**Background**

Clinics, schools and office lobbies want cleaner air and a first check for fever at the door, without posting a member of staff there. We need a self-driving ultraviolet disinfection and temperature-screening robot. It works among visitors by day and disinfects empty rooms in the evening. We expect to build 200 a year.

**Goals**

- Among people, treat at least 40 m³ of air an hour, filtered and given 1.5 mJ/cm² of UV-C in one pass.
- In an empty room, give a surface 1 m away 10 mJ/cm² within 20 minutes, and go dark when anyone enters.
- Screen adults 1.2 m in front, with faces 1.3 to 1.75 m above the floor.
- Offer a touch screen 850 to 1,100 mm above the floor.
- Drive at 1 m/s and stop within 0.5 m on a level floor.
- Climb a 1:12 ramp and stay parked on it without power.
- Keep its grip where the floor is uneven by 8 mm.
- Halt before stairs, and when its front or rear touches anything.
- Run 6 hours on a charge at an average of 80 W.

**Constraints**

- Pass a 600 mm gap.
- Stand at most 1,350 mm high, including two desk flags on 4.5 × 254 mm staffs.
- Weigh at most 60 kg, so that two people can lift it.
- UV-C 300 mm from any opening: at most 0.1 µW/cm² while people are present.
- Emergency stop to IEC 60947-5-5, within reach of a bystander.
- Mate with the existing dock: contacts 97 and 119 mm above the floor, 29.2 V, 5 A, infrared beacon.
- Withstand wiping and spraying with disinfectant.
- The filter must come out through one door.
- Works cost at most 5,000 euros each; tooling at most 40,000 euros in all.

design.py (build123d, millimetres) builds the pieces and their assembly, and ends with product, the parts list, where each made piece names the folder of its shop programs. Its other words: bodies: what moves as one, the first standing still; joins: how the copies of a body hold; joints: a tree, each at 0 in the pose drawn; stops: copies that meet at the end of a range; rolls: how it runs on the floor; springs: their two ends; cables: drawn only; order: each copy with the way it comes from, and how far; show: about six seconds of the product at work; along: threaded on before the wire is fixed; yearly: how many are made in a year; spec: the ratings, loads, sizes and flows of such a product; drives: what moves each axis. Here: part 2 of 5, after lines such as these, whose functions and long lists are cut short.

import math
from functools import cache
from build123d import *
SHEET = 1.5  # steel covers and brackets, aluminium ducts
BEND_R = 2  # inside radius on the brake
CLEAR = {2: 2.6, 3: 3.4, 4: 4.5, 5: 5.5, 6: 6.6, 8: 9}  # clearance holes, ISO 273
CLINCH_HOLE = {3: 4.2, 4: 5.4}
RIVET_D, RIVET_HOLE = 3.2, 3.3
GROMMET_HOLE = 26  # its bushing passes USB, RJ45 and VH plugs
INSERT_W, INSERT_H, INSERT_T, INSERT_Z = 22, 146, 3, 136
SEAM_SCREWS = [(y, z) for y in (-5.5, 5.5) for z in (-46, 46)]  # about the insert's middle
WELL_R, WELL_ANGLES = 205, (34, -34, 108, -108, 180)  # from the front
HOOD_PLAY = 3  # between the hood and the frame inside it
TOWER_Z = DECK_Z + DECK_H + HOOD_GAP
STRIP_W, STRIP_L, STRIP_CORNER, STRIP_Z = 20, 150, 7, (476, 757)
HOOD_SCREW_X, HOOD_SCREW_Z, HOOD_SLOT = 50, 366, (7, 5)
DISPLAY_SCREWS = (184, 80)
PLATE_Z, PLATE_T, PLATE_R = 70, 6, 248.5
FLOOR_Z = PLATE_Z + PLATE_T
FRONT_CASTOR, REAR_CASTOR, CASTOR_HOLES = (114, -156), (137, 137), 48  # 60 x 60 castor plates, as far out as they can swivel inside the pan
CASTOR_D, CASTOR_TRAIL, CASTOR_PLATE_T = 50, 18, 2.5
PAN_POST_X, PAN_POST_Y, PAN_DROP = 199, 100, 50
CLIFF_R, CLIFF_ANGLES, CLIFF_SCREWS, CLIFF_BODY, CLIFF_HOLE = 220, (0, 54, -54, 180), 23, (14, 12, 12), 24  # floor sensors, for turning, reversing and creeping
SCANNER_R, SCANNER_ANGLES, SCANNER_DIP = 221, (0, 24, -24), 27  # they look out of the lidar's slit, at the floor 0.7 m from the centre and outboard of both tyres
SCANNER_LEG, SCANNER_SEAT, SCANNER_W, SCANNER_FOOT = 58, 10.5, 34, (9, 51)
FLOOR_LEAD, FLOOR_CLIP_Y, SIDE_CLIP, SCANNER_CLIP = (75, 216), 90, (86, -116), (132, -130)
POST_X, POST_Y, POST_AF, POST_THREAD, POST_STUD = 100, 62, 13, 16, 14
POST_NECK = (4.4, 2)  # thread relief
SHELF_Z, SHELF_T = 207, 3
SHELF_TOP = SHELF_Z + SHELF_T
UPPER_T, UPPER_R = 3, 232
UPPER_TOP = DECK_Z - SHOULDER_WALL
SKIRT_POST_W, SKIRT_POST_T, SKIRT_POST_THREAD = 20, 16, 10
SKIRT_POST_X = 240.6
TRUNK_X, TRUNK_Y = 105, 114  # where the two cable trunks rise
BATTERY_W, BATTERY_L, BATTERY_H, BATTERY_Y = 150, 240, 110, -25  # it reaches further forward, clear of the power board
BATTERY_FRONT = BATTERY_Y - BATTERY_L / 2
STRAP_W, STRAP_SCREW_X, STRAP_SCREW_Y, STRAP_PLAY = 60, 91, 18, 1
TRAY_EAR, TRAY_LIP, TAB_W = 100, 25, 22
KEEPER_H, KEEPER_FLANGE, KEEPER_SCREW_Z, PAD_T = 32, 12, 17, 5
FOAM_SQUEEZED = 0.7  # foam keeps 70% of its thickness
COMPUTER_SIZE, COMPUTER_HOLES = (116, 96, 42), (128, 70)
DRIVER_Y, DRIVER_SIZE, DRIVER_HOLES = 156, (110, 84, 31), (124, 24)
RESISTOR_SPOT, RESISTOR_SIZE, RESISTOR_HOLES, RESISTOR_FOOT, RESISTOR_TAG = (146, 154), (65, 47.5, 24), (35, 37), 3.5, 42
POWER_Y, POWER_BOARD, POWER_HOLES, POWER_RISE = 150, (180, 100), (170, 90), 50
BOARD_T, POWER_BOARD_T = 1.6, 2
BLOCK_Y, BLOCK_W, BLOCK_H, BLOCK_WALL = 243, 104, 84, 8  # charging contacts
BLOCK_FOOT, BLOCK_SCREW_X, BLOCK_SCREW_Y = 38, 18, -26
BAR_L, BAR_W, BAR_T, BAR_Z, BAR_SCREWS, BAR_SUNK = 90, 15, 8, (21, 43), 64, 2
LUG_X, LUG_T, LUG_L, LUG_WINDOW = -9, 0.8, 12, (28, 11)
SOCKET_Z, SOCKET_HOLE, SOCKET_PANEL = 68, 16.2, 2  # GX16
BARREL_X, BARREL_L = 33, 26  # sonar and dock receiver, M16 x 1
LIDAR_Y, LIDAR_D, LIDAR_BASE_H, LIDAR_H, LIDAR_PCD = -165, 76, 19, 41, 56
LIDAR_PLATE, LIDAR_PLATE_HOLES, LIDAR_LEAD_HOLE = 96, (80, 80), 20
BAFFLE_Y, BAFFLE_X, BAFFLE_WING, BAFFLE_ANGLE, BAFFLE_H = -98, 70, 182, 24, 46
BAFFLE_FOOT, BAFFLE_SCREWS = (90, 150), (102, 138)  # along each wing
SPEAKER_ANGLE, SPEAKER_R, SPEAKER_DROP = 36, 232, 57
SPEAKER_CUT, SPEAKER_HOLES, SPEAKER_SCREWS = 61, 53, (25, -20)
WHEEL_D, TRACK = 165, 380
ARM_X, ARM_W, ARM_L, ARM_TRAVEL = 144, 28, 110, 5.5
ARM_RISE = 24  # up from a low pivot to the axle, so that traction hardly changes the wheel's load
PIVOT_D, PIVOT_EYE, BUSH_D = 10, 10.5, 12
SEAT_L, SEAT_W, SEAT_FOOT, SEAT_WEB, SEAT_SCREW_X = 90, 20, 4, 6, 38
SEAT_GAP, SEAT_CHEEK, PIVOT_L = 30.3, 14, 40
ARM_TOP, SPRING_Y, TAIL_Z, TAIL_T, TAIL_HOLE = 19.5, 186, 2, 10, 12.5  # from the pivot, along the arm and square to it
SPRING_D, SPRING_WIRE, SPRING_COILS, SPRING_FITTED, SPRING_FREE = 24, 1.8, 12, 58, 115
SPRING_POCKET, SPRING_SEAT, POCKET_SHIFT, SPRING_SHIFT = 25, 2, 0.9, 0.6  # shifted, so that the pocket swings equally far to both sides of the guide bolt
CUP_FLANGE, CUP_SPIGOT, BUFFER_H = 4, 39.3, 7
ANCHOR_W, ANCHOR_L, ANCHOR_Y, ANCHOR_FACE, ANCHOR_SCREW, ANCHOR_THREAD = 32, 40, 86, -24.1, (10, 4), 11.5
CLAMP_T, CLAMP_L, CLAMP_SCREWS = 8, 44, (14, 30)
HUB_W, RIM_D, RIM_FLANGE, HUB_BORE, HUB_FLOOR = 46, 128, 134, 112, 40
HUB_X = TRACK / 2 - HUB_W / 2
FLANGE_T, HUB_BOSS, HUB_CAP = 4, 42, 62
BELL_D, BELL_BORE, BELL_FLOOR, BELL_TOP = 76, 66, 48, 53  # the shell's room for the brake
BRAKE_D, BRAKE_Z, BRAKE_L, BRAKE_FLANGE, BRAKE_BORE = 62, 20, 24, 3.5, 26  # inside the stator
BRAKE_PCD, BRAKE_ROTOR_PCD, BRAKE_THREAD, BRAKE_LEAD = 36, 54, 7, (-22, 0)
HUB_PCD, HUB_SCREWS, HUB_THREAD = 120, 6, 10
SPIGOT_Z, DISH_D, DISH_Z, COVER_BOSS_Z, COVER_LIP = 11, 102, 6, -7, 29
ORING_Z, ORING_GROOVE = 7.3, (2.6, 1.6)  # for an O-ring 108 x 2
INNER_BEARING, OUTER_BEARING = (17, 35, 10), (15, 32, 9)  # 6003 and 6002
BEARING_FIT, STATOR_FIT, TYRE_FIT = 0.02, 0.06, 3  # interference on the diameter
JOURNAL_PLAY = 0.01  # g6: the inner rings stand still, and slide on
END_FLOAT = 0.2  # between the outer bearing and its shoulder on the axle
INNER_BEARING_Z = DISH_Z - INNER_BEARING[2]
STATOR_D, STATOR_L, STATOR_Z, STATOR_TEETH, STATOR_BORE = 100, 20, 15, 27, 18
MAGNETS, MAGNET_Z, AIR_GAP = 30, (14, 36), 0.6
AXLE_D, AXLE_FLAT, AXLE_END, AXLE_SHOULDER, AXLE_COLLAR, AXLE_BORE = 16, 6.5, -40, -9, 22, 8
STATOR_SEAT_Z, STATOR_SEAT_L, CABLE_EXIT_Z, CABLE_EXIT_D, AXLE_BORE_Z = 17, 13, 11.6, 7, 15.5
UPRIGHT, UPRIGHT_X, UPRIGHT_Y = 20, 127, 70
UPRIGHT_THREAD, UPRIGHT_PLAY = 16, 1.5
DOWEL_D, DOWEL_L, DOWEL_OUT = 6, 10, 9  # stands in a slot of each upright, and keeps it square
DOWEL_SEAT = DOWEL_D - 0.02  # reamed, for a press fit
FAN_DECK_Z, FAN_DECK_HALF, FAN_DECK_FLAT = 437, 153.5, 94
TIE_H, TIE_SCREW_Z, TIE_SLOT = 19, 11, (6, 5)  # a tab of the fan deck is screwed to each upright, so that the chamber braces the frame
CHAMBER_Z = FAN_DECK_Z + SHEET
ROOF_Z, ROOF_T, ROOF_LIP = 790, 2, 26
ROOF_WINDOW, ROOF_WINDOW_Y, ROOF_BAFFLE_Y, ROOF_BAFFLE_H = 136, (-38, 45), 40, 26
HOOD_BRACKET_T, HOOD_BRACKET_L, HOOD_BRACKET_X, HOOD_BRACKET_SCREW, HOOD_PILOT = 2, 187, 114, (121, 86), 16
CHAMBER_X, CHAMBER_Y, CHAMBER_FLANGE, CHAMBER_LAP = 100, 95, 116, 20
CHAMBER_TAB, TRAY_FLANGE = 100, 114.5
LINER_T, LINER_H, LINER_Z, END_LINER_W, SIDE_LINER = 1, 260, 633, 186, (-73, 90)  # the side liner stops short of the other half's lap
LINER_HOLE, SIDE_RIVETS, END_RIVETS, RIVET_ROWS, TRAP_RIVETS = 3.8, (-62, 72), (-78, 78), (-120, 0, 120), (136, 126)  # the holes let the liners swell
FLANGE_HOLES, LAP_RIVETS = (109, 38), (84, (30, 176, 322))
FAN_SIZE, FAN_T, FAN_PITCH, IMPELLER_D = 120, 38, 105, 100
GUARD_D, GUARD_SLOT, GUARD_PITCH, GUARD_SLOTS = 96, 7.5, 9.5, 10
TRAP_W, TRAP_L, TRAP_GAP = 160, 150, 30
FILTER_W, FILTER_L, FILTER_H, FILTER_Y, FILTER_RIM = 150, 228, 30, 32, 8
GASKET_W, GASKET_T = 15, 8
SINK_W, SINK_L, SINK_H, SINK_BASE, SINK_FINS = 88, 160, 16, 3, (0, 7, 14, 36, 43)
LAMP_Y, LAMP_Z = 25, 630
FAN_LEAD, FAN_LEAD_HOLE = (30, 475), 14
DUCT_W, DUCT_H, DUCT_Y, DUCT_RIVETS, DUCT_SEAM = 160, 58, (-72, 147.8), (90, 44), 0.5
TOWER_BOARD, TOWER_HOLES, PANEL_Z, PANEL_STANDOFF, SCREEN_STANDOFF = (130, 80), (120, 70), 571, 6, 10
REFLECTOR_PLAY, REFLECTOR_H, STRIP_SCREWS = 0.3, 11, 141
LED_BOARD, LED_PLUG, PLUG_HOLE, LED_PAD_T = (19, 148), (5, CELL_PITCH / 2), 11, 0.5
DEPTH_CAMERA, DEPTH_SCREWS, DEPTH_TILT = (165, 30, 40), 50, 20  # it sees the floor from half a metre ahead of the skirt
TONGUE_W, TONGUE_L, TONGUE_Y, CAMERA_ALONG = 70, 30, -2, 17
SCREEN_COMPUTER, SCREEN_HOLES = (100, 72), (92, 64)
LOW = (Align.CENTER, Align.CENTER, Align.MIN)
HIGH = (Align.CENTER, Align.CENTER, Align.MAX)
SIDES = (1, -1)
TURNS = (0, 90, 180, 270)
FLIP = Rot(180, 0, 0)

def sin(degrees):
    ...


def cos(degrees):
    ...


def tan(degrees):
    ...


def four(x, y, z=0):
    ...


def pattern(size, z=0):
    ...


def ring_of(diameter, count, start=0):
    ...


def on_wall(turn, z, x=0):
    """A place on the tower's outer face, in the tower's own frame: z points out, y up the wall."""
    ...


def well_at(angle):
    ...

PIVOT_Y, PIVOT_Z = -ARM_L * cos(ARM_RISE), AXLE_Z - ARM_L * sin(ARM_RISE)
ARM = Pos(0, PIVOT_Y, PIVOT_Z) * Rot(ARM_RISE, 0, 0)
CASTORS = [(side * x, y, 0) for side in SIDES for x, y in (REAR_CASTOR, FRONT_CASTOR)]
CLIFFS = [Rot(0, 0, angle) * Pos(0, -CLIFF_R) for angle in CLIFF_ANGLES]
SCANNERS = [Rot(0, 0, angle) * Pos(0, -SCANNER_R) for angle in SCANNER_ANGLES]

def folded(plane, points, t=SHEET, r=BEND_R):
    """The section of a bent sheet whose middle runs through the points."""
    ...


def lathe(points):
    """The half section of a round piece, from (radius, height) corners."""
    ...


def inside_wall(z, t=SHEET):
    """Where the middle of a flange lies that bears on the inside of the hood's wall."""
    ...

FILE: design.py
def make_display_plate():
    with BuildPart() as plate:
        with BuildSketch():
            RectangleRounded(DISPLAY_SCREWS[0] + 12, DISPLAY_SCREWS[1] + 12, 5)
            with Locations(*pattern(DISPLAY_SCREWS)):
                Circle(CLEAR[3] / 2, mode=Mode.SUBTRACT)
            with Locations(*pattern(SCREEN_HOLES)):
                Circle(CLINCH_HOLE[3] / 2, mode=Mode.SUBTRACT)
            SlotOverall(40, 12, mode=Mode.SUBTRACT)  # for the display's flat cable
        extrude(amount=SHEET)
    return plate.part


def circuit_board(size, holes, hole_d, corner=3, t=BOARD_T):
    with BuildPart() as board:
        with BuildSketch():
            RectangleRounded(*size, corner)
            with Locations(*holes):
                Circle(hole_d / 2, mode=Mode.SUBTRACT)
        extrude(amount=t)
    return board.part


LED_BOARD_HOLES = [(0, side * STRIP_SCREWS / 2, 0) for side in SIDES]
POWER_BOARD_HOLES = [*pattern(POWER_HOLES), (0, -POWER_HOLES[1] / 2, 0)]


def make_led_board():  # thermal vias lead each emitter's heat to the back
    return circuit_board(LED_BOARD, LED_BOARD_HOLES, 2.4, STRIP_CORNER)


def make_power_board():
    return circuit_board(POWER_BOARD, POWER_BOARD_HOLES, 3.2, t=POWER_BOARD_T)


def make_tower_board():
    return circuit_board(TOWER_BOARD, pattern(TOWER_HOLES), 3.2)


# ---------------------------------------------------------------- Chassis

POSTS = four(POST_X, POST_Y)
UPRIGHTS = four(UPRIGHT_X, UPRIGHT_Y)
TRUNKS = [(side * TRUNK_X, TRUNK_Y, 0) for side in SIDES]
SKIRT_POSTS = [(side * SKIRT_POST_X, 0, 0) for side in SIDES]
ANCHOR_HOLES = [(side * ANCHOR_SCREW[0], ANCHOR_SCREW[1], 0) for side in SIDES]
ANCHOR_SCREWS = [(side * ARM_X + x, ANCHOR_Y + y, 0) for side in SIDES for x, y, _ in ANCHOR_HOLES]
CASTOR_SCREWS = [(x + u, y + v, 0) for x, y, _ in CASTORS for u, v, _ in four(CASTOR_HOLES / 2, CASTOR_HOLES / 2)]
SEAT_SCREWS = [(side * ARM_X + way * SEAT_SCREW_X, PIVOT_Y, 0) for side in SIDES for way in SIDES]
STRAP_SCREWS = four(STRAP_SCREW_X, STRAP_SCREW_Y)
COMPUTER_SCREWS = pattern(COMPUTER_HOLES)
RESISTOR = Pos(*RESISTOR_SPOT) * Rot(0, 0, -45)
RESISTOR_SCREWS = [tuple((RESISTOR * Pos(*spot)).position) for spot in pattern(RESISTOR_HOLES)]
CLIFF_TAPS = [tuple((cliff * Pos(side * CLIFF_SCREWS / 2, 0)).position) for cliff in CLIFFS for side in SIDES]
DRIVER_SCREWS = [(x, DRIVER_Y + y, 0) for x, y, _ in pattern(DRIVER_HOLES)]
POWER_POSTS = [(x, POWER_Y + y, 0) for x, y, _ in POWER_BOARD_HOLES]
BLOCK_SCREWS = [(side * BLOCK_SCREW_X, BLOCK_Y + BLOCK_SCREW_Y, 0) for side in SIDES]
PAN_POSTS = four(PAN_POST_X, PAN_POST_Y)
PLATE_TAPS = {3: POWER_POSTS + CLIFF_TAPS, 4: DRIVER_SCREWS + RESISTOR_SCREWS + BLOCK_SCREWS, 5: CASTOR_SCREWS + SEAT_SCREWS + STRAP_SCREWS + PAN_POSTS}


def make_bottom_plate():
    inner, tyre, cap, reach = TRAY_EAR + 2, HUB_X + HUB_W + 4, HUB_X + HUB_CAP + 3, WHEEL_D / 2 + 8.5
    slot, nose = ARM_W / 2 + 3, round(PIVOT_Y - PIVOT_EYE - 3)
    well = [(inner, -38), (ARM_X - slot, -52), (ARM_X - slot, nose), (ARM_X + slot, nose), (ARM_X + slot, -reach), (tyre, -reach), (tyre, -52), (cap, -28)]
    well += [(cap, 28), (tyre, 52), (tyre, reach), (ARM_X + slot, reach), (ARM_X + slot, 38), (inner, 38)]
    with BuildSketch() as wells:  # for the wheels, their arms and their leads
        Polygon(*well, align=None)
        fillet(wells.vertices(), 4)
        mirror(about=Plane.YZ)
    with BuildPart() as plate:
        with BuildSketch():
            Circle(PLATE_R)
            add(wells.sketch, mode=Mode.SUBTRACT)
            RectangleRounded(110, 130, 20, mode=Mode.SUBTRACT)  # lightening, under the battery tray
            for d, spots in [(CLEAR[6], POSTS), (CLEAR[5], ANCHOR_SCREWS), (CLEAR[4], SKIRT_POSTS), (GROMMET_HOLE, [FLOOR_LEAD]), *PLATE_TAPS.items()]:
                with Locations(*spots):
                    Circle(d / 2, mode=Mode.SUBTRACT)
        extrude(amount=PLATE_T)
    return plate.part


BASE_POST_L, LIDAR_POST_L = SHELF_Z - FLOOR_Z, UPPER_TOP - UPPER_T - SHELF_TOP


def tapped(d, depth, pitch):
    """A blind tapped hole along +z: the thread, then the tap drill and its point."""
    core, floor = (d - pitch) / 2, depth + 4 * pitch
    return lathe([(0, 0), (d / 2, 0), (d / 2, depth), (core, depth), (core, floor), (0, floor + core * tan(31))])


def make_base_post():
    """Hexagon bar, tapped M6 below, with an M6 stud that passes through the shelf."""
    with BuildPart() as post:
        with BuildSketch():
            RegularPolygon(POST_AF / 2, 6, major_radius=False)
        extrude(amount=BASE_POST_L)
        neck, relief = POST_NECK[0] / 2, POST_NECK[1]
        stud = [(0, 0), (neck, 0), (neck, relief), (3, relief), (3, POST_STUD - 3 + neck), (neck, POST_STUD), (0, POST_STUD)]
        revolve(lathe([(r, BASE_POST_L + z) for r, z in stud]), Axis.Z)
        revolve(tapped(6, POST_THREAD, 1), Axis.Z, mode=Mode.SUBTRACT)
    return post.part


def make_lidar_post():
    with BuildPart() as post:
        with BuildSketch():
            RegularPolygon(POST_AF / 2, 6, major_radius=False)
        extrude(amount=LIDAR_POST_L)
        for end in (Pos(), Pos(0, 0, LIDAR_POST_L) * FLIP):
            revolve(end * tapped(6, POST_THREAD, 1), Axis.Z, mode=Mode.SUBTRACT)
    return post.part


SKIRT_POST_TAPS = [(y, INSERT_Z - FLOOR_Z + z) for y, z in SEAM_SCREWS]


def make_skirt_post():
    """Joins the skirt's halves; M4 in both ends, four M3 across."""
    with BuildPart() as post:
        Box(SKIRT_POST_T, SKIRT_POST_W, BASE_POST_L, align=LOW)
        for end in (Pos(), Pos(0, 0, BASE_POST_L) * FLIP):
            revolve(end * tapped(4, SKIRT_POST_THREAD, 0.7), Axis.Z, mode=Mode.SUBTRACT)
        with BuildSketch(Plane.YZ), Locations(*SKIRT_POST_TAPS):
            Circle(3 / 2)
        extrude(amount=SKIRT_POST_T, both=True, mode=Mode.SUBTRACT)
    return post.part


BATTERY_LIP = BATTERY_Y + BATTERY_L / 2 + SHEET / 2
KEEPER = Pos(0, BATTERY_FRONT - PAD_T * FOAM_SQUEEZED, KEEPER_SCREW_Z) * Rot(90, 0, 0)  # on the tray's two tabs, looking forward
KEEPER_SCREWS = [(side * (TRAY_EAR - TAB_W / 2), 0, 0) for side in SIDES]


def make_battery_tray():
    front, tab = BATTERY_FRONT, KEEPER.position.Y + SHEET / 2
    with BuildPart() as tray:
        extrude(folded(Plane.YZ, [(front, SHEET / 2), (BATTERY_LIP, SHEET / 2), (BATTERY_LIP, TRAY_LIP)]), BATTERY_W / 2, both=True)
        with BuildSketch():
            RectangleRounded(2 * TRAY_EAR, STRAP_W, 4)
            with Locations(*STRAP_SCREWS):
                Circle(CLEAR[5] / 2, mode=Mode.SUBTRACT)
            with Locations((0, front)):
                Rectangle(2 * TRAY_EAR, TAB_W, align=(Align.CENTER, Align.MIN))
        extrude(amount=SHEET)
        for x, _, _ in KEEPER_SCREWS:
            extrude(folded(Plane.YZ.offset(x), [(tab, TRAY_LIP), (tab, SHEET / 2), (front + TAB_W, SHEET / 2)]), TAB_W / 2, both=True)
        with Locations(KEEPER), Locations(*KEEPER_SCREWS):
            Cylinder(CLINCH_HOLE[4] / 2, SHEET, align=HIGH, mode=Mode.SUBTRACT)
    return tray.part


def make_battery_keeper():
    """Closes the tray at the front: with its two screws out, the battery slides straight out of the base."""
    top = KEEPER_H - KEEPER_SCREW_Z
    with BuildPart() as keeper:
        extrude(folded(Plane.YZ, [(4 - KEEPER_SCREW_Z, SHEET / 2), (top, SHEET / 2), (top, KEEPER_FLANGE)]), TRAY_EAR, both=True)
        with Locations(*KEEPER_SCREWS):
            Cylinder(CLEAR[4] / 2, SHEET, align=LOW, mode=Mode.SUBTRACT)
    return keeper.part


STRAP_TOP = BATTERY_H + STRAP_PLAY + SHEET / 2


def make_battery_strap():
    """Guides the battery, and stays in place when it is changed."""
    leg, low, top = BATTERY_W / 2 + STRAP_PLAY + SHEET / 2, SHEET / 2, STRAP_TOP
    with BuildPart() as strap:
        extrude(folded(Plane.XZ, [(-TRAY_EAR, low), (-leg, low), (-leg, top), (leg, top), (leg, low), (TRAY_EAR, low)]), STRAP_W / 2, both=True)
        with Locations(*STRAP_SCREWS):
            Cylinder(CLEAR[5] / 2, SHEET, align=LOW, mode=Mode.SUBTRACT)
    return strap.part


def make_battery_pad():
    """On the keeper; presses the battery against the tray's lip."""
    with BuildPart() as pad:
        with BuildSketch():
            RectangleRounded(BATTERY_W - 20, 20, 4)
        extrude(amount=PAD_T)
    return pad.part


def make_contact_block():
    """Insulates the two charging bars, and holds the hand charger's socket, the sonar and the dock receiver; its face looks to +y."""
    with BuildPart() as block:
        Box(BLOCK_W, BLOCK_WALL, BLOCK_H, align=(Align.CENTER, Align.MAX, Align.MIN))
        Box(BLOCK_W, BLOCK_FOOT, 5, align=(Align.CENTER, Align.MAX, Align.MIN))
        with BuildSketch(*[Plane.YZ.offset(side * (BLOCK_W / 2 - 2)) for side in SIDES]):  # gussets
            Polygon((-BLOCK_FOOT, 5), (-BLOCK_WALL, 5), (-BLOCK_WALL, BLOCK_H - 20), align=None)
        extrude(amount=2, both=True)
        with Locations(*[(side * BLOCK_SCREW_X, BLOCK_SCREW_Y, 0) for side in SIDES]):
            Cylinder(CLEAR[4] / 2, 5, align=LOW, mode=Mode.SUBTRACT)
        with Locations(*[Pos(0, 0, z) * Rot(90, 0, 0) for z in BAR_Z]):
            Box(BAR_L + 0.8, BAR_W + 0.6, BAR_SUNK, align=LOW, mode=Mode.SUBTRACT)
            with GridLocations(BAR_SCREWS, 0, 2, 1):
                Cylinder(CLEAR[4] / 2, BLOCK_WALL, align=LOW, mode=Mode.SUBTRACT)
            Box(*LUG_WINDOW, BLOCK_WALL, align=LOW, mode=Mode.SUBTRACT)  # the lug is screwed to the bar itself, with no plastic between
        with Locations(Pos(0, -BLOCK_WALL, SOCKET_Z) * Rot(-90, 0, 0)):
            with GridLocations(BARREL_X, 0, 3, 1):
                Cylinder(SOCKET_HOLE / 2, BLOCK_WALL, align=LOW, mode=Mode.SUBTRACT)
            with Locations((0, 0, SOCKET_PANEL)):
                Cylinder(26 / 2, BLOCK_WALL, align=LOW, mode=Mode.SUBTRACT)
    return block.part


BAR_TAPS = [(BAR_SCREWS / 2, 0, 0), (-BAR_SCREWS / 2, 0, 0), (LUG_X, 0, 0)]  # M4


def make_charging_bar():
    with BuildPart() as bar:
        Box(BAR_L, BAR_W, BAR_T, align=LOW)
        with Locations(*BAR_TAPS):
            Cylinder(4 / 2, BAR_T, align=LOW, mode=Mode.SUBTRACT)
    return bar.part


WINGS = [Pos(side * BAFFLE_X, BAFFLE_Y) * Rot(0, 0, side * BAFFLE_ANGLE) for side in SIDES]
WING_SCREWS = [tuple((wing * Pos(side * run, 13)).position) for wing, side in zip(WINGS, SIDES) for run in BAFFLE_SCREWS]
SPEAKERS = [Rot(0, 0, side * SPEAKER_ANGLE) * Pos(0, -SPEAKER_R) for side in SIDES]
HANGER_SCREWS = [tuple((speaker * Pos(side * SPEAKER_SCREWS[0], -SPEAKER_SCREWS[1])).position) for speaker in SPEAKERS for side in SIDES]
LIDAR_SCREWS = ring_of(LIDAR_PCD, 4, 45)
LIDAR_PLATE_SCREWS = [(x, LIDAR_Y + y, 0) for x, y, _ in pattern(LIDAR_PLATE_HOLES)]
SHELF_TAPS = WING_SCREWS + HANGER_SCREWS + LIDAR_PLATE_SCREWS  # M3


def make_shelf():
    with BuildPart() as shelf:
        with BuildSketch():
            Circle(PLATE_R)
            for d, spots in [(CLEAR[6], POSTS), (CLEAR[4], SKIRT_POSTS), (LIDAR_D + 4, [(0, LIDAR_Y)]), (GROMMET_HOLE, TRUNKS), (3, SHELF_TAPS)]:
                with Locations(*spots):
                    Circle(d / 2, mode=Mode.SUBTRACT)
        extrude(amount=SHELF_T)
    return shelf.part


def make_lidar_plate():
    """Screwed under the shelf: the lidar comes out downward with it, once the battery is out."""
    with BuildPart() as plate:
        with BuildSketch():
            RectangleRounded(LIDAR_PLATE, LIDAR_PLATE, 8)
            Circle(LIDAR_LEAD_HOLE / 2, mode=Mode.SUBTRACT)
            with Locations(*LIDAR_SCREWS, *pattern(LIDAR_PLATE_HOLES)):
                Circle(CLEAR[3] / 2, mode=Mode.SUBTRACT)
        extrude(amount=SHELF_T)
    return plate.part


def make_lidar_baffle():
    """Closes the slit behind the lidar's 240 degrees of view, and hides posts and cables."""
    left, right = [tuple((wing * Pos(side * BAFFLE_WING, 0)).position)[:2] for wing, side in zip(WINGS, SIDES)][::-1]
    heel = BEND_R + SHEET
    with BuildPart() as baffle:
        extrude(folded(Plane.XY.offset(heel + 2), [left, (-BAFFLE_X, BAFFLE_Y), (BAFFLE_X, BAFFLE_Y), right]), BAFFLE_H - heel - 2, dir=(0, 0, 1))
        for wing, side in zip(WINGS, SIDES):
            foot = folded(Plane.YZ.offset(side * sum(BAFFLE_FOOT) / 2), [(0, heel + 2), (0, SHEET / 2), (21, SHEET / 2)])
            extrude(wing * foot, (BAFFLE_FOOT[1] - BAFFLE_FOOT[0]) / 2, both=True)
        with Locations(*WING_SCREWS):
            Cylinder(CLEAR[3] / 2, SHEET, align=LOW, mode=Mode.SUBTRACT)
    return baffle.part


def make_speaker_bracket():
    """Hangs under the shelf; its face looks to -y."""
    with BuildPart() as bracket:
        extrude(folded(Plane.YZ, [(30, -SHEET / 2), (SHEET / 2, -SHEET / 2), (SHEET / 2, -SPEAKER_DROP - 36)]), 38, both=True)
        with BuildSketch(Plane.XZ), Locations((0, -SPEAKER_DROP)):
            Circle(SPEAKER_CUT / 2)
            with GridLocations(SPEAKER_HOLES, SPEAKER_HOLES, 2, 2):
                Circle(CLINCH_HOLE[3] / 2)
        extrude(amount=-SHEET, mode=Mode.SUBTRACT)
        with Locations(*[(side * SPEAKER_SCREWS[0], -SPEAKER_SCREWS[1], 0) for side in SIDES]):
            Cylinder(CLEAR[3] / 2, SHEET, align=HIGH, mode=Mode.SUBTRACT)
    return bracket.part


SCANNER_SEAT_AT = Pos(0, 0, -SHEET / 2) * Rot(90 + SCANNER_DIP, 0, 0) * Pos(0, -SCANNER_SEAT, SHEET / 2)  # on its bracket
SCANNER_FEET = [(side * SCANNER_FOOT[0], SCANNER_FOOT[1], 0) for side in SIDES]
SCANNER_EARS = [(side * CLIFF_SCREWS / 2, 0, 0) for side in SIDES]
SCANNER_HOLES = [tuple((scanner * Pos(*foot)).position) for scanner in SCANNERS for foot in SCANNER_FEET]
DOWELS = four(UPRIGHT_X + DOWEL_OUT, UPRIGHT_Y)


def make_scanner_bracket():
    """Screwed under the upper plate; it holds a floor scanner above the lidar's plane."""
    tip = (SCANNER_SEAT_AT * Pos(0, -CLIFF_BODY[1] / 2, -SHEET / 2)).position
    with BuildPart() as bracket:
        extrude(folded(Plane.YZ, [(SCANNER_LEG, -SHEET / 2), (0, -SHEET / 2), (tip.Y, tip.Z)]), SCANNER_W / 2, both=True)
        with Locations(*SCANNER_FEET, *[SCANNER_SEAT_AT * Pos(*ear) for ear in SCANNER_EARS]):
            Cylinder(CLINCH_HOLE[3] / 2, SHEET, align=HIGH, mode=Mode.SUBTRACT)
    return bracket.part


def make_upper_plate():
    with BuildPart() as plate:
        with BuildSketch():
            Circle(UPPER_R)
            for d, spots in [(CLEAR[6], POSTS + UPRIGHTS), (DOWEL_SEAT, DOWELS), (CLEAR[3], SCANNER_HOLES), (GROMMET_HOLE, TRUNKS), (CLINCH_HOLE[4], [*map(well_at, WELL_ANGLES), *COMPUTER_SCREWS])]:
                with Locations(*spots):
                    Circle(d / 2, mode=Mode.SUBTRACT)
        extrude(amount=UPPER_T)
    return plate.part


# ---------------------------------------------------------------- Suspension


def seat_outline():
    base, cheek = PLATE_Z - PIVOT_Z, SEAT_GAP / 2
    foot, web, end = base - SEAT_FOOT, base - SEAT_WEB, -PIVOT_EYE - 0.5
    inboard, outboard = -cheek - SEAT_CHEEK, PIVOT_L - cheek
    with BuildSketch() as outline:
        Polygon((-SEAT_L / 2, foot), (inboard, foot), (inboard, end), (-cheek, end), (-cheek, web), (cheek, web), (cheek, end), (outboard, end), (outboard, foot), (SEAT_L / 2, foot), (SEAT_L / 2, base), (-SEAT_L / 2, base), align=None)
        fillet([v for v in outline.vertices() if v.Y > 0 and abs(v.X) < SEAT_SCREW_X], 3.5)
        chamfer(outline.vertices().group_by(Axis.Y)[0], 1)
    return outline.face()


def make_pivot_seat():
    """A fork for the arm, hung under the plate; the shoulder screw passes the outboard cheek and screws into the inboard one."""
    with BuildPart() as seat:
        extrude(Plane.XZ * seat_outline(), SEAT_W / 2, both=True)
        with Locations(Rot(0, 90, 0)):
            Cylinder(PIVOT_D / 2, PIVOT_L, align=LOW, mode=Mode.SUBTRACT)
            Cylinder(8 / 2, PIVOT_L, align=HIGH, mode=Mode.SUBTRACT)
        with GridLocations(2 * SEAT_SCREW_X, 0, 2, 1):
            Cylinder(CLEAR[5] / 2, 2 * PIVOT_L, mode=Mode.SUBTRACT)
    return seat.part


ARM_SOLE = 0.4 - AXLE_FLAT  # stands clear of the clamp, so that the screws squeeze the axle


def arm_outline():
    """Seen from the side, with the pivot at the origin and the axle level with it."""
    tail, front, rear = SPRING_Y + 16, ARM_L - CLAMP_L / 2, ARM_L + CLAMP_L / 2
    corners = [(0, -PIVOT_EYE), (front - 20, -PIVOT_EYE), (front - 6, ARM_SOLE), (rear, ARM_SOLE), (rear + 18, TAIL_Z), (tail, TAIL_Z), (tail, TAIL_Z + TAIL_T), (rear + 36, TAIL_Z + TAIL_T), (rear + 6, ARM_TOP), (front - 6, ARM_TOP), (0, PIVOT_EYE)]
    with BuildSketch() as outline:
        Polygon(*corners, align=None)
        for k in (1, 2, 4, 7, 8):
            fillet(outline.vertices().sort_by_distance(corners[k])[0], 12)
        Circle(PIVOT_EYE)
        with Locations((ARM_L, 0)):  # saddle for the axle
            Circle(AXLE_D / 2, mode=Mode.SUBTRACT)
            Rectangle(AXLE_D, AXLE_D, align=(Align.CENTER, Align.MAX), mode=Mode.SUBTRACT)
    return outline.face()


ARM_SCREWS = [(x, ARM_L + y, 0) for x, y, _ in pattern(CLAMP_SCREWS)]


def make_arm():
    with BuildPart() as arm:
        extrude(Plane.YZ * arm_outline(), ARM_W / 2, both=True)
        Cylinder(BUSH_D / 2, ARM_W, rotation=(0, 90, 0), mode=Mode.SUBTRACT)
        with Locations(*ARM_SCREWS):
            Cylinder(CLEAR[5] / 2, 60, mode=Mode.SUBTRACT)
        with Locations((0, SPRING_Y + POCKET_SHIFT, TAIL_Z + TAIL_T)):
            CounterBoreHole(TAIL_HOLE / 2, SPRING_POCKET / 2, SPRING_SEAT, TAIL_T)
    return arm.part


GUIDE = Pos(0, -ANCHOR_Y, -FLOOR_Z) * ARM * Pos(0, SPRING_Y, ANCHOR_FACE)  # where the guide bolt enters the anchor
ANCHOR_H = GUIDE.position.Z - GUIDE.position.Y * tan(ARM_RISE)


def make_spring_anchor():
    """A wedge on the plate that holds the guide bolt square to the arm, and carries the droop buffer."""
    half, slope = ANCHOR_L / 2, ANCHOR_L / 2 * tan(ARM_RISE)
    with BuildPart() as anchor:
        with BuildSketch(Plane.YZ):
            Polygon((-half, 0), (half, 0), (half, ANCHOR_H + slope), (-half, ANCHOR_H - slope), align=None)
        extrude(amount=ANCHOR_W / 2, both=True)
        with Locations(GUIDE):  # M8
            Cylinder(8 / 2, ANCHOR_L, mode=Mode.SUBTRACT)
        with BuildPart(mode=Mode.PRIVATE) as hole:
            revolve(tapped(5, ANCHOR_THREAD, 0.8), Axis.Z)
        with Locations(*ANCHOR_HOLES):
            add(hole.part, mode=Mode.SUBTRACT)
    return anchor.part


def make_axle_clamp():
    with BuildPart() as clamp:
        with BuildSketch():
            RectangleRounded(ARM_W, CLAMP_L, 3)
            with Locations(*pattern(CLAMP_SCREWS)):  # M5
                Circle(5 / 2, mode=Mode.SUBTRACT)
        extrude(amount=CLAMP_T)
    return clamp.part


def make_spring():
    with BuildPart() as spring:
        Cylinder(SPRING_D / 2, SPRING_FITTED, align=LOW)
        Cylinder(SPRING_D / 2 - SPRING_WIRE, SPRING_FITTED, align=LOW, mode=Mode.SUBTRACT)
    return spring.part


CUP_BORE = 8.5
CUP_PROFILE = [(7.5, -CUP_SPIGOT), (8, 0.5 - CUP_SPIGOT), (8, -8), (9, -6), (9, 0), (14, 0), (14, CUP_FLANGE)]


def make_spring_cup():
    """Seats the spring under the preload nut; its spigot guides the coils, and its slim tip is the bump stop, clear of the end coil."""
    with BuildPart() as cup:
        revolve(lathe([(CUP_BORE / 2, -CUP_SPIGOT), *CUP_PROFILE, (CUP_BORE / 2, CUP_FLANGE)]), Axis.Z)
    return cup.part


# ---------------------------------------------------------------- Hub motor

LEAD_IN = 0.5
AXLE_TIP = BELL_FLOOR + OUTER_BEARING[2]
INNER_JOURNAL, OUTER_JOURNAL = INNER_BEARING[0] - JOURNAL_PLAY, OUTER_BEARING[0] - JOURNAL_PLAY
COVER_SEAT, SHELL_SEAT = INNER_BEARING[1] - BEARING_FIT, OUTER_BEARING[1] - BEARING_FIT


def stepped(end, way, steps):
    """Corners of a shaft from one end: for each (diameter, where it ends) a lead-in, then the seat."""
    points = []
    for d, z in steps:
        foot = [] if points and points[-1][0] > d / 2 - LEAD_IN else [(d / 2 - LEAD_IN, end)]
        points += [*foot, (d / 2, end + way * LEAD_IN), (d / 2, z)]
        end = z
    return points


AXLE_INBOARD = stepped(AXLE_END, 1, [(AXLE_D, AXLE_SHOULDER)]) + [(INNER_JOURNAL / 2, AXLE_SHOULDER + 1.5), (INNER_JOURNAL / 2, DISH_Z), (AXLE_COLLAR / 2, DISH_Z)]

AXLE_OUTBOARD = stepped(AXLE_TIP, -1, [(OUTER_JOURNAL, BELL_FLOOR), (STATOR_BORE - 0.5, STATOR_SEAT_Z + STATOR_SEAT_L + LEAD_IN), (STATOR_BORE + STATOR_FIT, STATOR_SEAT_Z)]) + [(AXLE_COLLAR / 2, STATOR_SEAT_Z)]


def make_axle():
    """Fixed in the arm by its flat; the stator is pressed on, and the cable leaves through the bore."""
    bore = AXLE_BORE / 2
    with BuildPart() as axle:
        revolve(lathe([(0, AXLE_BORE_Z + bore * tan(31)), (bore, AXLE_BORE_Z), (bore, AXLE_END), *AXLE_INBOARD, *AXLE_OUTBOARD[::-1], (0, AXLE_TIP)]), Axis.Z)
        with Locations((AXLE_FLAT, 0, AXLE_SHOULDER)):
            Box(AXLE_D, AXLE_D, AXLE_SHOULDER - AXLE_END, align=(Align.MIN, Align.CENTER, Align.MAX), mode=Mode.SUBTRACT)
        with Locations(Pos(0, 0, CABLE_EXIT_Z) * Rot(0, -90, 0)):
            Cylinder(CABLE_EXIT_D / 2, AXLE_COLLAR, align=LOW, mode=Mode.SUBTRACT)
    return axle.part


SEAT_FLOOR, SEAT_RELIEF = AXLE_TIP + 1, 27  # the relief clears the inner ring
SHELL_INSIDE = [(HUB_BORE / 2 + 1, FLANGE_T), (HUB_BORE / 2, FLANGE_T + 1.5), (HUB_BORE / 2, MAGNET_Z[1]), (HUB_BORE / 2 - 2, MAGNET_Z[1]), (HUB_BORE / 2 - 2, HUB_FLOOR), (BELL_BORE / 2 + 1, HUB_FLOOR), (BELL_BORE / 2, HUB_FLOOR + 1), (BELL_BORE / 2, BELL_FLOOR)]
SHELL_INSIDE += [(SHELL_SEAT / 2 + LEAD_IN, BELL_FLOOR), (SHELL_SEAT / 2, BELL_FLOOR + LEAD_IN), (SHELL_SEAT / 2, AXLE_TIP + END_FLOAT), (SEAT_RELIEF / 2, AXLE_TIP + END_FLOAT), (SEAT_RELIEF / 2, SEAT_FLOOR)]
SHELL_RIM = [(RIM_D / 2 - LEAD_IN, FLANGE_T), (RIM_D / 2, FLANGE_T + 1), (RIM_D / 2, HUB_W - FLANGE_T), (RIM_FLANGE / 2, HUB_W - FLANGE_T)]
SHELL_FACE = [(HUB_BOSS / 2 - 2, HUB_CAP), (HUB_BOSS / 2, HUB_CAP - 2), (HUB_BOSS / 2, BELL_TOP + 2), (HUB_BOSS / 2 + 2, BELL_TOP), (BELL_D / 2 - 1, BELL_TOP), (BELL_D / 2, BELL_TOP - 1)]
SHELL_FACE += [(BELL_D / 2, HUB_W + 2), (BELL_D / 2 + 2, HUB_W), (RIM_FLANGE / 2 - 1, HUB_W), (RIM_FLANGE / 2, HUB_W - 1)]
HUB_HOLES, BRAKE_HOLES, BRAKE_ROTOR_HOLES = ring_of(HUB_PCD, HUB_SCREWS), ring_of(BRAKE_PCD, 3), ring_of(BRAKE_ROTOR_PCD, 3)


def make_hub_shell():
    with BuildPart() as shell:
        revolve(lathe([(0, SEAT_FLOOR), *SHELL_INSIDE[::-1], *SHELL_RIM, *SHELL_FACE[::-1], (0, HUB_CAP)]), Axis.Z)
        with BuildPart(mode=Mode.PRIVATE) as hole:
            revolve(tapped(4, HUB_THREAD, 0.7), Axis.Z)
        with Locations((0, 0, FLANGE_T)), Locations(*HUB_HOLES):
            add(hole.part, mode=Mode.SUBTRACT)
        with Locations((0, 0, BELL_FLOOR)), Locations(*BRAKE_ROTOR_HOLES):
            Cylinder(CLEAR[3] / 2, BELL_TOP - BELL_FLOOR, align=LOW, mode=Mode.SUBTRACT)
    return shell.part


SPIGOT_R = HUB_BORE / 2 - 0.03
COVER_INSIDE = [(DISH_D / 2, SPIGOT_Z), (DISH_D / 2, DISH_Z), (COVER_SEAT / 2 + LEAD_IN, DISH_Z), (COVER_SEAT / 2, DISH_Z - LEAD_IN), (COVER_SEAT / 2, INNER_BEARING_Z), (COVER_LIP / 2, INNER_BEARING_Z), (COVER_LIP / 2, COVER_BOSS_Z)]
COVER_SPIGOT = [(SPIGOT_R - LEAD_IN, SPIGOT_Z), (SPIGOT_R, SPIGOT_Z - LEAD_IN), (SPIGOT_R, FLANGE_T), (RIM_FLANGE / 2, FLANGE_T)]
COVER_FACE = [(HUB_BOSS / 2 - 1, COVER_BOSS_Z), (HUB_BOSS / 2, COVER_BOSS_Z + 1), (HUB_BOSS / 2, -2), (HUB_BOSS / 2 + 2, 0), (RIM_FLANGE / 2 - 1, 0), (RIM_FLANGE / 2, 1)]


def make_hub_cover():
    width, depth = ORING_GROOVE
    with BuildPart() as cover:
        revolve(lathe([*COVER_INSIDE[::-1], *COVER_SPIGOT, *COVER_FACE[::-1]]), Axis.Z)
        groove = [(HUB_BORE / 2 - depth, ORING_Z - width / 2), (HUB_BORE / 2, ORING_Z - width / 2), (HUB_BORE / 2, ORING_Z + width / 2), (HUB_BORE / 2 - depth, ORING_Z + width / 2)]
        revolve(lathe(groove), Axis.Z, mode=Mode.SUBTRACT)
        with Locations(*HUB_HOLES):
            Cylinder(CLEAR[4] / 2, FLANGE_T, align=LOW, mode=Mode.SUBTRACT)
    return cover.part


def make_tyre():
    inner, flange, outer = (RIM_D - TYRE_FIT) / 2, RIM_FLANGE / 2 + 0.3, WHEEL_D / 2
    half = [(inner, FLANGE_T), (flange, FLANGE_T), (flange, 0.5), (outer, 0.5), *[(r, HUB_W / 2 - z) for r, z in ((outer, 8), (outer - 2, 8), (outer - 2, 5), (outer, 5))]]
    with BuildPart() as tyre:
        with BuildSketch(Plane.XZ) as section:
            Polygon(*half, *[(r, HUB_W - z) for r, z in half[::-1]], align=None)
            tread = section.vertices().group_by(Axis.X)[-1].sort_by(Axis.Y)
            fillet([tread[0], tread[-1]], 8)
        revolve(axis=Axis.Z)
    return tyre.part


YOKE_R, YOKE_T, SHOE_R, TOOTH_W, END_TURN = 36, 4.5, 48.5, 4, 3.5
HALL_BODY, HALL_LEG, HALL_LEG_PITCH, HALL_MOUTH = (1.5, 4, 3), 0.4, 1.27, 4.2  # TO-92S
HALL_R, HALL_ANGLES = 49.1, (140, 180, 220)  # in every third slot's mouth, facing the magnets
HALLS = [Rot(0, 0, angle) * Pos(HALL_R, 0) for angle in HALL_ANGLES]


def make_stator_core():
    with BuildPart() as core:
        with BuildSketch(Plane.XY.offset(STATOR_Z)):  # laminations
            Circle(STATOR_D / 2)
            Circle(SHOE_R, mode=Mode.SUBTRACT)
            with PolarLocations(SHOE_R, STATOR_TEETH, 180 / STATOR_TEETH):
                Rectangle(6, 2.2, mode=Mode.SUBTRACT)
            with Locations(*HALLS):
                Rectangle(6, HALL_MOUTH, mode=Mode.SUBTRACT)
            with PolarLocations((YOKE_R + SHOE_R) / 2, STATOR_TEETH):
                Rectangle(SHOE_R - YOKE_R + 1, TOOTH_W)
            Circle(YOKE_R)
            Circle(YOKE_R - YOKE_T, mode=Mode.SUBTRACT)
        extrude(amount=STATOR_L)
        low, high, nave, rim = STATOR_SEAT_Z, STATOR_SEAT_Z + STATOR_SEAT_L, BRAKE_BORE / 2 - 0.03, YOKE_R - YOKE_T
        revolve(lathe([(STATOR_BORE / 2, low), (rim, low), (rim, BRAKE_Z), (nave, BRAKE_Z), (nave, high - LEAD_IN), (nave - LEAD_IN, high), (STATOR_BORE / 2, high)]), Axis.Z)  # carrier; its nave centres the brake
        with BuildSketch(Plane.XY.offset(low)):
            with Locations(*BRAKE_HOLES):
                Circle(CLEAR[3] / 2)
            with Locations(BRAKE_LEAD):
                Circle(4 / 2)
        extrude(amount=BRAKE_Z - low, mode=Mode.SUBTRACT)
    return core.part


def make_brake_body():
    """Coil, springs, armature and friction disc: the springs close it when the current is off."""
    with BuildPart() as body:
        with Locations((0, 0, BRAKE_Z)):
            add(tube(BRAKE_BORE, BRAKE_D, BRAKE_L))
            chamfer(body.edges().filter_by(GeomType.CIRCLE), LEAD_IN)
            with Locations(*BRAKE_HOLES):  # M3
                Cylinder(3 / 2, BRAKE_THREAD, align=LOW, mode=Mode.SUBTRACT)
    return body.part


def make_brake_rotor():
    """A flange on the shell, with the splined sleeve on which the friction disc floats."""
    bore, sleeve, low, flange = 11, BRAKE_BORE / 2 - 0.1, STATOR_SEAT_Z + STATOR_SEAT_L + 1, BELL_FLOOR - BRAKE_FLANGE
    with BuildPart() as rotor:
        revolve(lathe([(bore, low), (sleeve, low), (sleeve, flange), (BRAKE_D / 2, flange), (BRAKE_D / 2, BELL_FLOOR), (bore, BELL_FLOOR)]), Axis.Z)
        with Locations((0, 0, flange)), Locations(*BRAKE_ROTOR_HOLES):  # M3
            Cylinder(3 / 2, BRAKE_FLANGE, align=LOW, mode=Mode.SUBTRACT)
    return rotor.part


def make_stator_winding():
    with BuildPart() as coil:
        with BuildSketch(Plane.YZ.offset(YOKE_R + 0.6)), Locations((0, STATOR_Z + STATOR_L / 2)):
            RectangleRounded(TOOTH_W + 4, STATOR_L + 2 * END_TURN, 3)
            Rectangle(TOOTH_W, STATOR_L, mode=Mode.SUBTRACT)
        extrude(amount=SHOE_R - YOKE_R - 1.4)
    with BuildPart() as winding:
        with PolarLocations(0, STATOR_TEETH):
            add(coil.part)
        with BuildSketch(Plane.XY.offset(STATOR_Z - END_TURN)):  # the coils' links
            Circle(YOKE_R + 3)
            Circle(YOKE_R - 1, mode=Mode.SUBTRACT)
        extrude(amount=2)
    return winding.part


def make_hall_board():
    """On the stator: three Hall sensors, whose legs reach past the end turns, and the reader that faces the encoder ring."""
    top = STATOR_Z - END_TURN
    with BuildPart() as board:
        with BuildSketch(Plane.XY.offset(top)):
            Circle(STATOR_D / 2)
            Circle(21.5, mode=Mode.SUBTRACT)
        extrude(amount=-BOARD_T)
        with Locations((0, 0, STATOR_Z)), Locations(*HALLS):
            with GridLocations(0, HALL_LEG_PITCH, 1, 3):
                Box(HALL_LEG, HALL_LEG, END_TURN, align=HIGH)
            Box(*HALL_BODY, align=LOW)
        with Locations((-25, 0, top - BOARD_T)):
            Box(5, 6, 1.2, align=HIGH)
    return board.part


def make_magnet_ring():
    face = STATOR_D / 2 + AIR_GAP
    with BuildPart() as ring:
        with BuildSketch(Plane.XY.offset(MAGNET_Z[0])):
            Circle(HUB_BORE / 2 - 0.03)
            Circle(face + 2.6, mode=Mode.SUBTRACT)
            with PolarLocations(face + 1.5, MAGNETS):
                Rectangle(3, 9.4)
        extrude(amount=MAGNET_Z[1] - MAGNET_Z[0])
    return ring.part


def tube(bore, outside, height, align=LOW):
    with BuildPart() as part:
        Cylinder(outside / 2, height, align=align)
        if bore:
            Cylinder(bore / 2, height, align=align, mode=Mode.SUBTRACT)
    return part.part


def bearing_rings(bore, outside, width):
    race = bore + 0.32 * (outside - bore)
    return tube(bore, race, width), tube(race + 0.2, outside, width)


def make_o_ring():
    with BuildPart() as ring:
        Torus(108 / 2 + 1, 1)
    return ring.part


# ---------------------------------------------------------------- Tower frame and air unit

UPRIGHT_L, CHAMBER_H = ROOF_Z - UPPER_TOP, ROOF_Z - CHAMBER_Z
FAN_HOLES = four(FAN_PITCH / 2, FAN_PITCH / 2)
CHAMBER_HOLES = four(*FLANGE_HOLES)
SLOT = [(10, -9.4), (10, -3.1), (8.2, -3.1), (8.2, -6), (7.2, -6), (4.2, -3), (4.2, 3), (7.2, 6), (8.2, 6), (8.2, 3.1), (10, 3.1), (10, 9.4)]
UPRIGHT_SECTION = [(round(x * cos(turn) - y * sin(turn), 3), round(x * sin(turn) + y * cos(turn), 3)) for turn in TURNS for x, y in SLOT]  # 20 x 20, slot 6


def make_upright():
    with BuildPart() as upright:
        with BuildSketch():
            Polygon(*UPRIGHT_SECTION, align=None)
        extrude(amount=UPRIGHT_L)
        for end in (Pos(), Pos(0, 0, UPRIGHT_L) * FLIP):
            revolve(end * tapped(6, UPRIGHT_THREAD, 1), Axis.Z, mode=Mode.SUBTRACT)
    return upright.part


TIE_Y = UPRIGHT_Y + UPRIGHT / 2
TIES = [Pos(x, y, TIE_SCREW_Z) * Rot(math.copysign(90, -y), 0, 0) for x, y, _ in four(UPRIGHT_X, TIE_Y)]  # on the uprights' front and rear faces


def make_fan_deck():
    """Parts the intake from the rest of the tower and ties the uprights together; the hood passes it with 3 to spare."""
    half, flat = FAN_DECK_HALF, FAN_DECK_FLAT
    right = [(flat, -half), (half, -flat), (half, flat), (flat, half)]
    inner, tab, root = TIE_Y - UPRIGHT - UPRIGHT_PLAY, TIE_Y + SHEET / 2, TIE_Y + BEND_R + 2 * SHEET
    with BuildPart() as deck:
        with BuildSketch() as outline:
            Polygon(*right, *[(-x, y) for x, y in right[::-1]], align=None)
            fillet(outline.vertices(), 6)
            with Locations(*four(UPRIGHT_X, (inner + root) / 2)):
                RectangleRounded(UPRIGHT + 2 * UPRIGHT_PLAY, root - inner, SHEET / 2, mode=Mode.SUBTRACT)
            for d, spots in [(4, FAN_HOLES), (RIVET_HOLE, CHAMBER_HOLES), (GROMMET_HOLE, TRUNKS)]:
                with Locations(*spots):
                    Circle(d / 2, mode=Mode.SUBTRACT)
            for k in range(GUARD_SLOTS):  # the fan's finger guard
                y = GUARD_PITCH * (k - (GUARD_SLOTS - 1) / 2)
                with Locations((0, y)):
                    SlotOverall(round(2 * math.sqrt((GUARD_D / 2) ** 2 - y**2)), GUARD_SLOT, mode=Mode.SUBTRACT)
        extrude(amount=SHEET)
        for x, side, _ in four(UPRIGHT_X, 1):  # between reliefs
            extrude(folded(Plane.YZ.offset(x), [(side * root, SHEET / 2), (side * tab, SHEET / 2), (side * tab, TIE_H)]), UPRIGHT / 2, both=True)
        with BuildSketch(*TIES):
            SlotOverall(*TIE_SLOT, rotation=90)
        extrude(amount=SHEET, mode=Mode.SUBTRACT)
    return deck.part


FILTER_FRONT = FILTER_Y - FILTER_L / 2
TRAY_FLOOR = -FILTER_H - GASKET_T * FOAM_SQUEEZED  # under the fan deck
GASKET_CORNER = 2


def make_filter_gasket():
    with BuildPart() as gasket:
        with BuildSketch():
            RectangleRounded(FILTER_W, FILTER_L, GASKET_CORNER)
            RectangleRounded(FILTER_W - 2 * GASKET_W, FILTER_L - 2 * GASKET_W, GASKET_CORNER, mode=Mode.SUBTRACT)
        extrude(amount=GASKET_T)
    return gasket.part


def make_filter_tray():
    """Its rear lip is the one upright face that the hood is drawn against."""
    wall, floor = FILTER_W / 2 + 0.5 + SHEET / 2, TRAY_FLOOR - SHEET / 2
    right = [(wall, floor), (wall, -SHEET / 2), (TRAY_FLANGE, -SHEET / 2)]
    skirt = HOOD_SCREW_Z - 10
    with BuildPart() as tray:
        extrude(folded(Plane.XZ.offset(-FILTER_FRONT - 6), [*[(-x, z) for x, z in right[::-1]], *right]), FILTER_L - 16, dir=(0, 1, 0))
        with Locations((0, TRUNK_Y - 16, 0)):  # the flanges stop short of the cable trunks
            Box(2 * CHAMBER_FLANGE, FILTER_L, 5.5, align=(Align.CENTER, Align.MIN, Align.MAX), mode=Mode.SUBTRACT)
        stop = FILTER_FRONT - 0.5 - SHEET / 2
        extrude(folded(Plane.YZ, [(stop, floor + 16), (stop, floor), (inside_wall(FAN_DECK_Z + floor), floor), (inside_wall(skirt), skirt - FAN_DECK_Z)]), FILTER_W / 2 - 5, both=True)
        with BuildSketch(Plane.XY.offset(TRAY_FLOOR)), Locations((0, FILTER_Y - 2)):
            RectangleRounded(FILTER_W - 30, FILTER_L - 32, 8)
        extrude(amount=-SHEET, mode=Mode.SUBTRACT)
        with Locations(*CHAMBER_HOLES):
            Cylinder(RIVET_HOLE / 2, SHEET, align=HIGH, mode=Mode.SUBTRACT)
        with Locations(*[Pos(0, 0, TOWER_Z - FAN_DECK_Z) * on_wall(180, HOOD_SCREW_Z, side * HOOD_SCREW_X) for side in SIDES]):
            Cylinder(CLINCH_HOLE[4] / 2, 5, align=HIGH, mode=Mode.SUBTRACT)
    return tray.part


LAMPS = [Pos(CHAMBER_X - SHEET, side * LAMP_Y, LAMP_Z - CHAMBER_Z) * Rot(0, 0, -90) * Rot(90, 0, 0) for side in SIDES]  # inside a chamber half
PANEL = Pos(0, SHEET - CHAMBER_Y, PANEL_Z - CHAMBER_Z) * Rot(90, 0, 0)  # its four standoffs
FAN_LEAD_SPOT = (-FAN_LEAD[0], FAN_LEAD[1] - PANEL_Z)
SIDE_LINING, END_LINING = LAMPS[0] * Pos(LAMP_Y, LINER_Z - LAMP_Z), PANEL * Pos(0, LINER_Z - PANEL_Z) * FLIP
SIDE_LINER_HOLES, END_LINER_HOLES = ([(x, y, 0) for x in columns for y in RIVET_ROWS] for columns in (SIDE_RIVETS, END_RIVETS))


def lamp_holes(d):
    with BuildSketch() as holes:
        with Locations(*LED_BOARD_HOLES):
            Circle(d / 2)
        with Locations(LED_PLUG):
            Circle(PLUG_HOLE / 2)
    return holes.sketch


def make_chamber_half():
    """One side and the front of the UV chamber; the second copy, turned about, closes it."""
    x, y, notch = CHAMBER_X - SHEET / 2, CHAMBER_Y - SHEET / 2, BEND_R + 2 * SHEET
    with BuildPart() as half:
        extrude(folded(Plane.XY, [(x, CHAMBER_Y - 3), (x, -y), (SHEET - x, -y), (SHEET - x, CHAMBER_LAP - CHAMBER_Y)]), CHAMBER_H, dir=(0, 0, 1))
        for end, way in ((0, 1), (CHAMBER_H, -1)):  # a flange at each end, between reliefs
            with Locations((x, 0, end)):
                Box(2 * SHEET, CHAMBER_TAB + 4, 2 * notch, mode=Mode.SUBTRACT)
            extrude(folded(Plane.XZ, [(x, end + way * notch), (x, end + way * SHEET / 2), (CHAMBER_FLANGE, end + way * SHEET / 2)]), CHAMBER_TAB / 2, both=True)
        for end, d in ((0, RIVET_HOLE), (CHAMBER_H, CLINCH_HOLE[4])):  # riveted to the fan deck, screwed to the roof
            with Locations(*[(u, v, end) for u, v, _ in CHAMBER_HOLES if u > 0]):
                Cylinder(d / 2, 2 * SHEET, mode=Mode.SUBTRACT)
        with Locations(*[Pos(side * x, side * LAP_RIVETS[0], z) * Rot(0, 90, 0) for side in SIDES for z in LAP_RIVETS[1]]):
            Cylinder(RIVET_HOLE / 2, 4 * SHEET, mode=Mode.SUBTRACT)
        for lining, spots in ((SIDE_LINING, SIDE_LINER_HOLES), (END_LINING, END_LINER_HOLES)):
            with Locations(lining), Locations(*spots):
                Cylinder(RIVET_HOLE / 2, 4 * SHEET, mode=Mode.SUBTRACT)
        for lamp in LAMPS:
            extrude(lamp * lamp_holes(CLEAR[2]), 2 * SHEET, both=True, mode=Mode.SUBTRACT)
        with Locations(PANEL):
            with Locations(*pattern(TOWER_HOLES)):
                Cylinder(CLINCH_HOLE[3] / 2, 4 * SHEET, mode=Mode.SUBTRACT)
            with Locations(FAN_LEAD_SPOT):  # passes the fan's plug, and takes a slit grommet
                Cylinder(FAN_LEAD_HOLE / 2, 4 * SHEET, mode=Mode.SUBTRACT)
    return half.part


def sink_section():
    fins = sorted({side * y for y in SINK_FINS for side in SIDES}, reverse=True)
    tips = [corner for y in fins for corner in ((y + 1, -SINK_BASE), (y + 1, -SINK_H), (y - 1, -SINK_H), (y - 1, -SINK_BASE))]
    return [(-SINK_W / 2, 0), (SINK_W / 2, 0), *tips[1:-1]]


def make_heat_sink():
    with BuildPart() as sink:
        with BuildSketch(Plane.XZ):
            Polygon(*sink_section(), align=None)
        extrude(amount=SINK_L / 2, both=True)
        for side in SIDES:
            extrude(Pos(side * LAMP_Y, 0) * lamp_holes(2), SINK_H, both=True, mode=Mode.SUBTRACT)  # M2
    return sink.part


def make_light_trap():
    with BuildPart() as trap:
        with BuildSketch():
            RectangleRounded(TRAP_W, TRAP_L, 10)
            with Locations(*FAN_HOLES):
                Circle(CLEAR[4] / 2, mode=Mode.SUBTRACT)
            with Locations(*pattern(TRAP_RIVETS)):
                Circle(RIVET_HOLE / 2, mode=Mode.SUBTRACT)
        extrude(amount=SHEET)
    return trap.part


def make_side_liner():
    """The liners are porous PTFE, which returns 95% of the UV-C: the light crosses the air five times."""
    first, last = SIDE_LINER
    with BuildPart() as liner:
        with BuildSketch():
            with Locations(((first + last) / 2, 0)):
                RectangleRounded(last - first, LINER_H, 3)
            with Locations((0, LAMP_Z - LINER_Z)), GridLocations(2 * LAMP_Y, 0, 2, 1):
                RectangleRounded(LED_BOARD[0] + 2, LED_BOARD[1] + 2, 4, mode=Mode.SUBTRACT)
            with Locations(*SIDE_LINER_HOLES):
                Circle(LINER_HOLE / 2, mode=Mode.SUBTRACT)
        extrude(amount=LINER_T)
    return liner.part


def make_end_liner():
    with BuildPart() as liner:
        with BuildSketch():
            RectangleRounded(END_LINER_W, LINER_H, 3)
            with Locations(*END_LINER_HOLES):
                Circle(LINER_HOLE / 2, mode=Mode.SUBTRACT)
        extrude(amount=LINER_T)
    return liner.part


def make_trap_liner():
    """On the face toward the lamps; the trap's back stays black."""
    with BuildPart() as liner:
        with BuildSketch():
            RectangleRounded(TRAP_W - 1, TRAP_L - 1, 10)
            with Locations(*FAN_HOLES):
                Circle(10 / 2, mode=Mode.SUBTRACT)
            with Locations(*pattern(TRAP_RIVETS)):
                Circle(LINER_HOLE / 2, mode=Mode.SUBTRACT)
        extrude(amount=LINER_T)
    return liner.part


def make_roof():
    """The air leaves by a window, whose rear edge is bent up into the duct as a baffle against the UV."""
    skirt, (front, root) = ROOF_Z - ROOF_LIP, ROOF_WINDOW_Y
    lip = lambda z: inside_wall(z, ROOF_T) - HOOD_PLAY
    with BuildPart() as roof:
        with BuildSketch():
            RectangleRounded(2 * UPRIGHT_X + 26, 2 * CHAMBER_Y + 4, 10)
            with Locations((0, (front + root) / 2)):
                RectangleRounded(ROOF_WINDOW, root - front, ROOF_T / 2, mode=Mode.SUBTRACT)
        extrude(amount=ROOF_T)
        baffle = folded(Plane.YZ, [(root, ROOF_T / 2), (ROOF_BAFFLE_Y, ROOF_T / 2), (ROOF_BAFFLE_Y, ROOF_BAFFLE_H)], ROOF_T)
        extrude(baffle, ROOF_WINDOW / 2 - ROOF_T, both=True)  # between reliefs
        extrude(folded(Plane.YZ, [(CHAMBER_Y, ROOF_T / 2), (lip(ROOF_Z + ROOF_T / 2), ROOF_T / 2), (lip(skirt), skirt - ROOF_Z)], ROOF_T), DUCT_W / 2, both=True)
        with BuildSketch():
            for d, spots in [(CLEAR[4], FAN_HOLES + CHAMBER_HOLES), (CLEAR[6], UPRIGHTS), (CLINCH_HOLE[4], four(*HOOD_BRACKET_SCREW)), (RIVET_HOLE, four(*DUCT_RIVETS))]:
                with Locations(*spots):
                    Circle(d / 2)
        extrude(amount=ROOF_T, mode=Mode.SUBTRACT)
    return roof.part


def make_outlet_duct():
    """Leads the air from the roof to the slots in the hood's rear wall."""
    wall, top, heel = DUCT_W / 2 - SHEET / 2, DUCT_H - SHEET / 2, BEND_R + SHEET
    (front, rear), foot, cheek = DUCT_Y, DUCT_RIVETS[1] + 12, DUCT_H - heel - 1 - DUCT_SEAM
    with BuildPart() as duct:
        extrude(folded(Plane.XZ.offset(-front - heel - 1), [(-wall, DUCT_SEAM), (-wall, top), (wall, top), (wall, DUCT_SEAM)]), rear - front - heel - 1, dir=(0, 1, 0))
        extrude(folded(Plane.YZ, [(front + heel + 1, top), (front + SHEET / 2, top), (front + SHEET / 2, DUCT_SEAM)]), wall - heel - 1, both=True)
        with Locations((0, front + SHEET / 2, DUCT_SEAM)):  # closed corners
            Box(DUCT_W, SHEET, cheek, align=LOW)
        with Locations(*[(side * wall, front + SHEET + DUCT_SEAM, DUCT_SEAM) for side in SIDES]):
            Box(SHEET, heel, cheek, align=(Align.CENTER, Align.MIN, Align.MIN))
        Box(DUCT_W, 2 * foot + 4, heel + 1, align=LOW, mode=Mode.SUBTRACT)  # a foot on each side, between reliefs
        for side in SIDES:
            extrude(folded(Plane.XZ, [(side * wall, heel + 1), (side * wall, SHEET / 2), (side * (DUCT_RIVETS[0] + 7), SHEET / 2)]), foot, both=True)
        with Locations(*four(*DUCT_RIVETS)):
            Cylinder(RIVET_HOLE / 2, SHEET, align=LOW, mode=Mode.SUBTRACT)
    return duct.part


CAMERA_SEAT = Pos(0, TONGUE_Y, SHEET / 2) * Rot(DEPTH_TILT, 0, 0) * Pos(0, CAMERA_ALONG, SHEET / 2)


def make_camera_plate():
    """Its bent tongue tilts the depth camera toward the floor."""
    root, tip = TONGUE_Y - 4, (TONGUE_Y + TONGUE_L * cos(DEPTH_TILT), SHEET / 2 + TONGUE_L * sin(DEPTH_TILT))
    with BuildPart() as plate:
        with BuildSketch():
            RectangleRounded(TOWER_HOLES[0] + 12, TOWER_HOLES[1] + 12, 5)
            with Locations(*pattern(TOWER_HOLES)):
                Circle(CLEAR[3] / 2, mode=Mode.SUBTRACT)
            with Locations((0, root)):
                Rectangle(TONGUE_W + 6, TOWER_HOLES[1], align=(Align.CENTER, Align.MIN), mode=Mode.SUBTRACT)
        extrude(amount=SHEET)
        extrude(folded(Plane.YZ, [(root, SHEET / 2), (TONGUE_Y, SHEET / 2), tip]), TONGUE_W / 2, both=True)
        with Locations(CAMERA_SEAT), GridLocations(DEPTH_SCREWS, 0, 2, 1):
            Cylinder(CLEAR[3] / 2, SHEET, align=HIGH, mode=Mode.SUBTRACT)
    return plate.part


# ---------------------------------------------------------------- Bought units

CASTOR_AXLE = (-CASTOR_TRAIL, 0, CASTOR_D / 2 - PLATE_Z)


def make_castor_plate():
    with BuildPart() as plate:
        with BuildSketch():
            RectangleRounded(60, 60, 5)
            with GridLocations(CASTOR_HOLES, CASTOR_HOLES, 2, 2):
                Circle(6.2 / 2, mode=Mode.SUBTRACT)
        extrude(amount=-CASTOR_PLATE_T)
        revolve(lathe([(0, -2), (14.4, -2), (18.4, -5.6), (4, -5.6), (4, -12.2), (5.8, -12.2), (3.6, -14), (0, -14)]), Axis.Z)  # upper race and king pin
    return plate.part
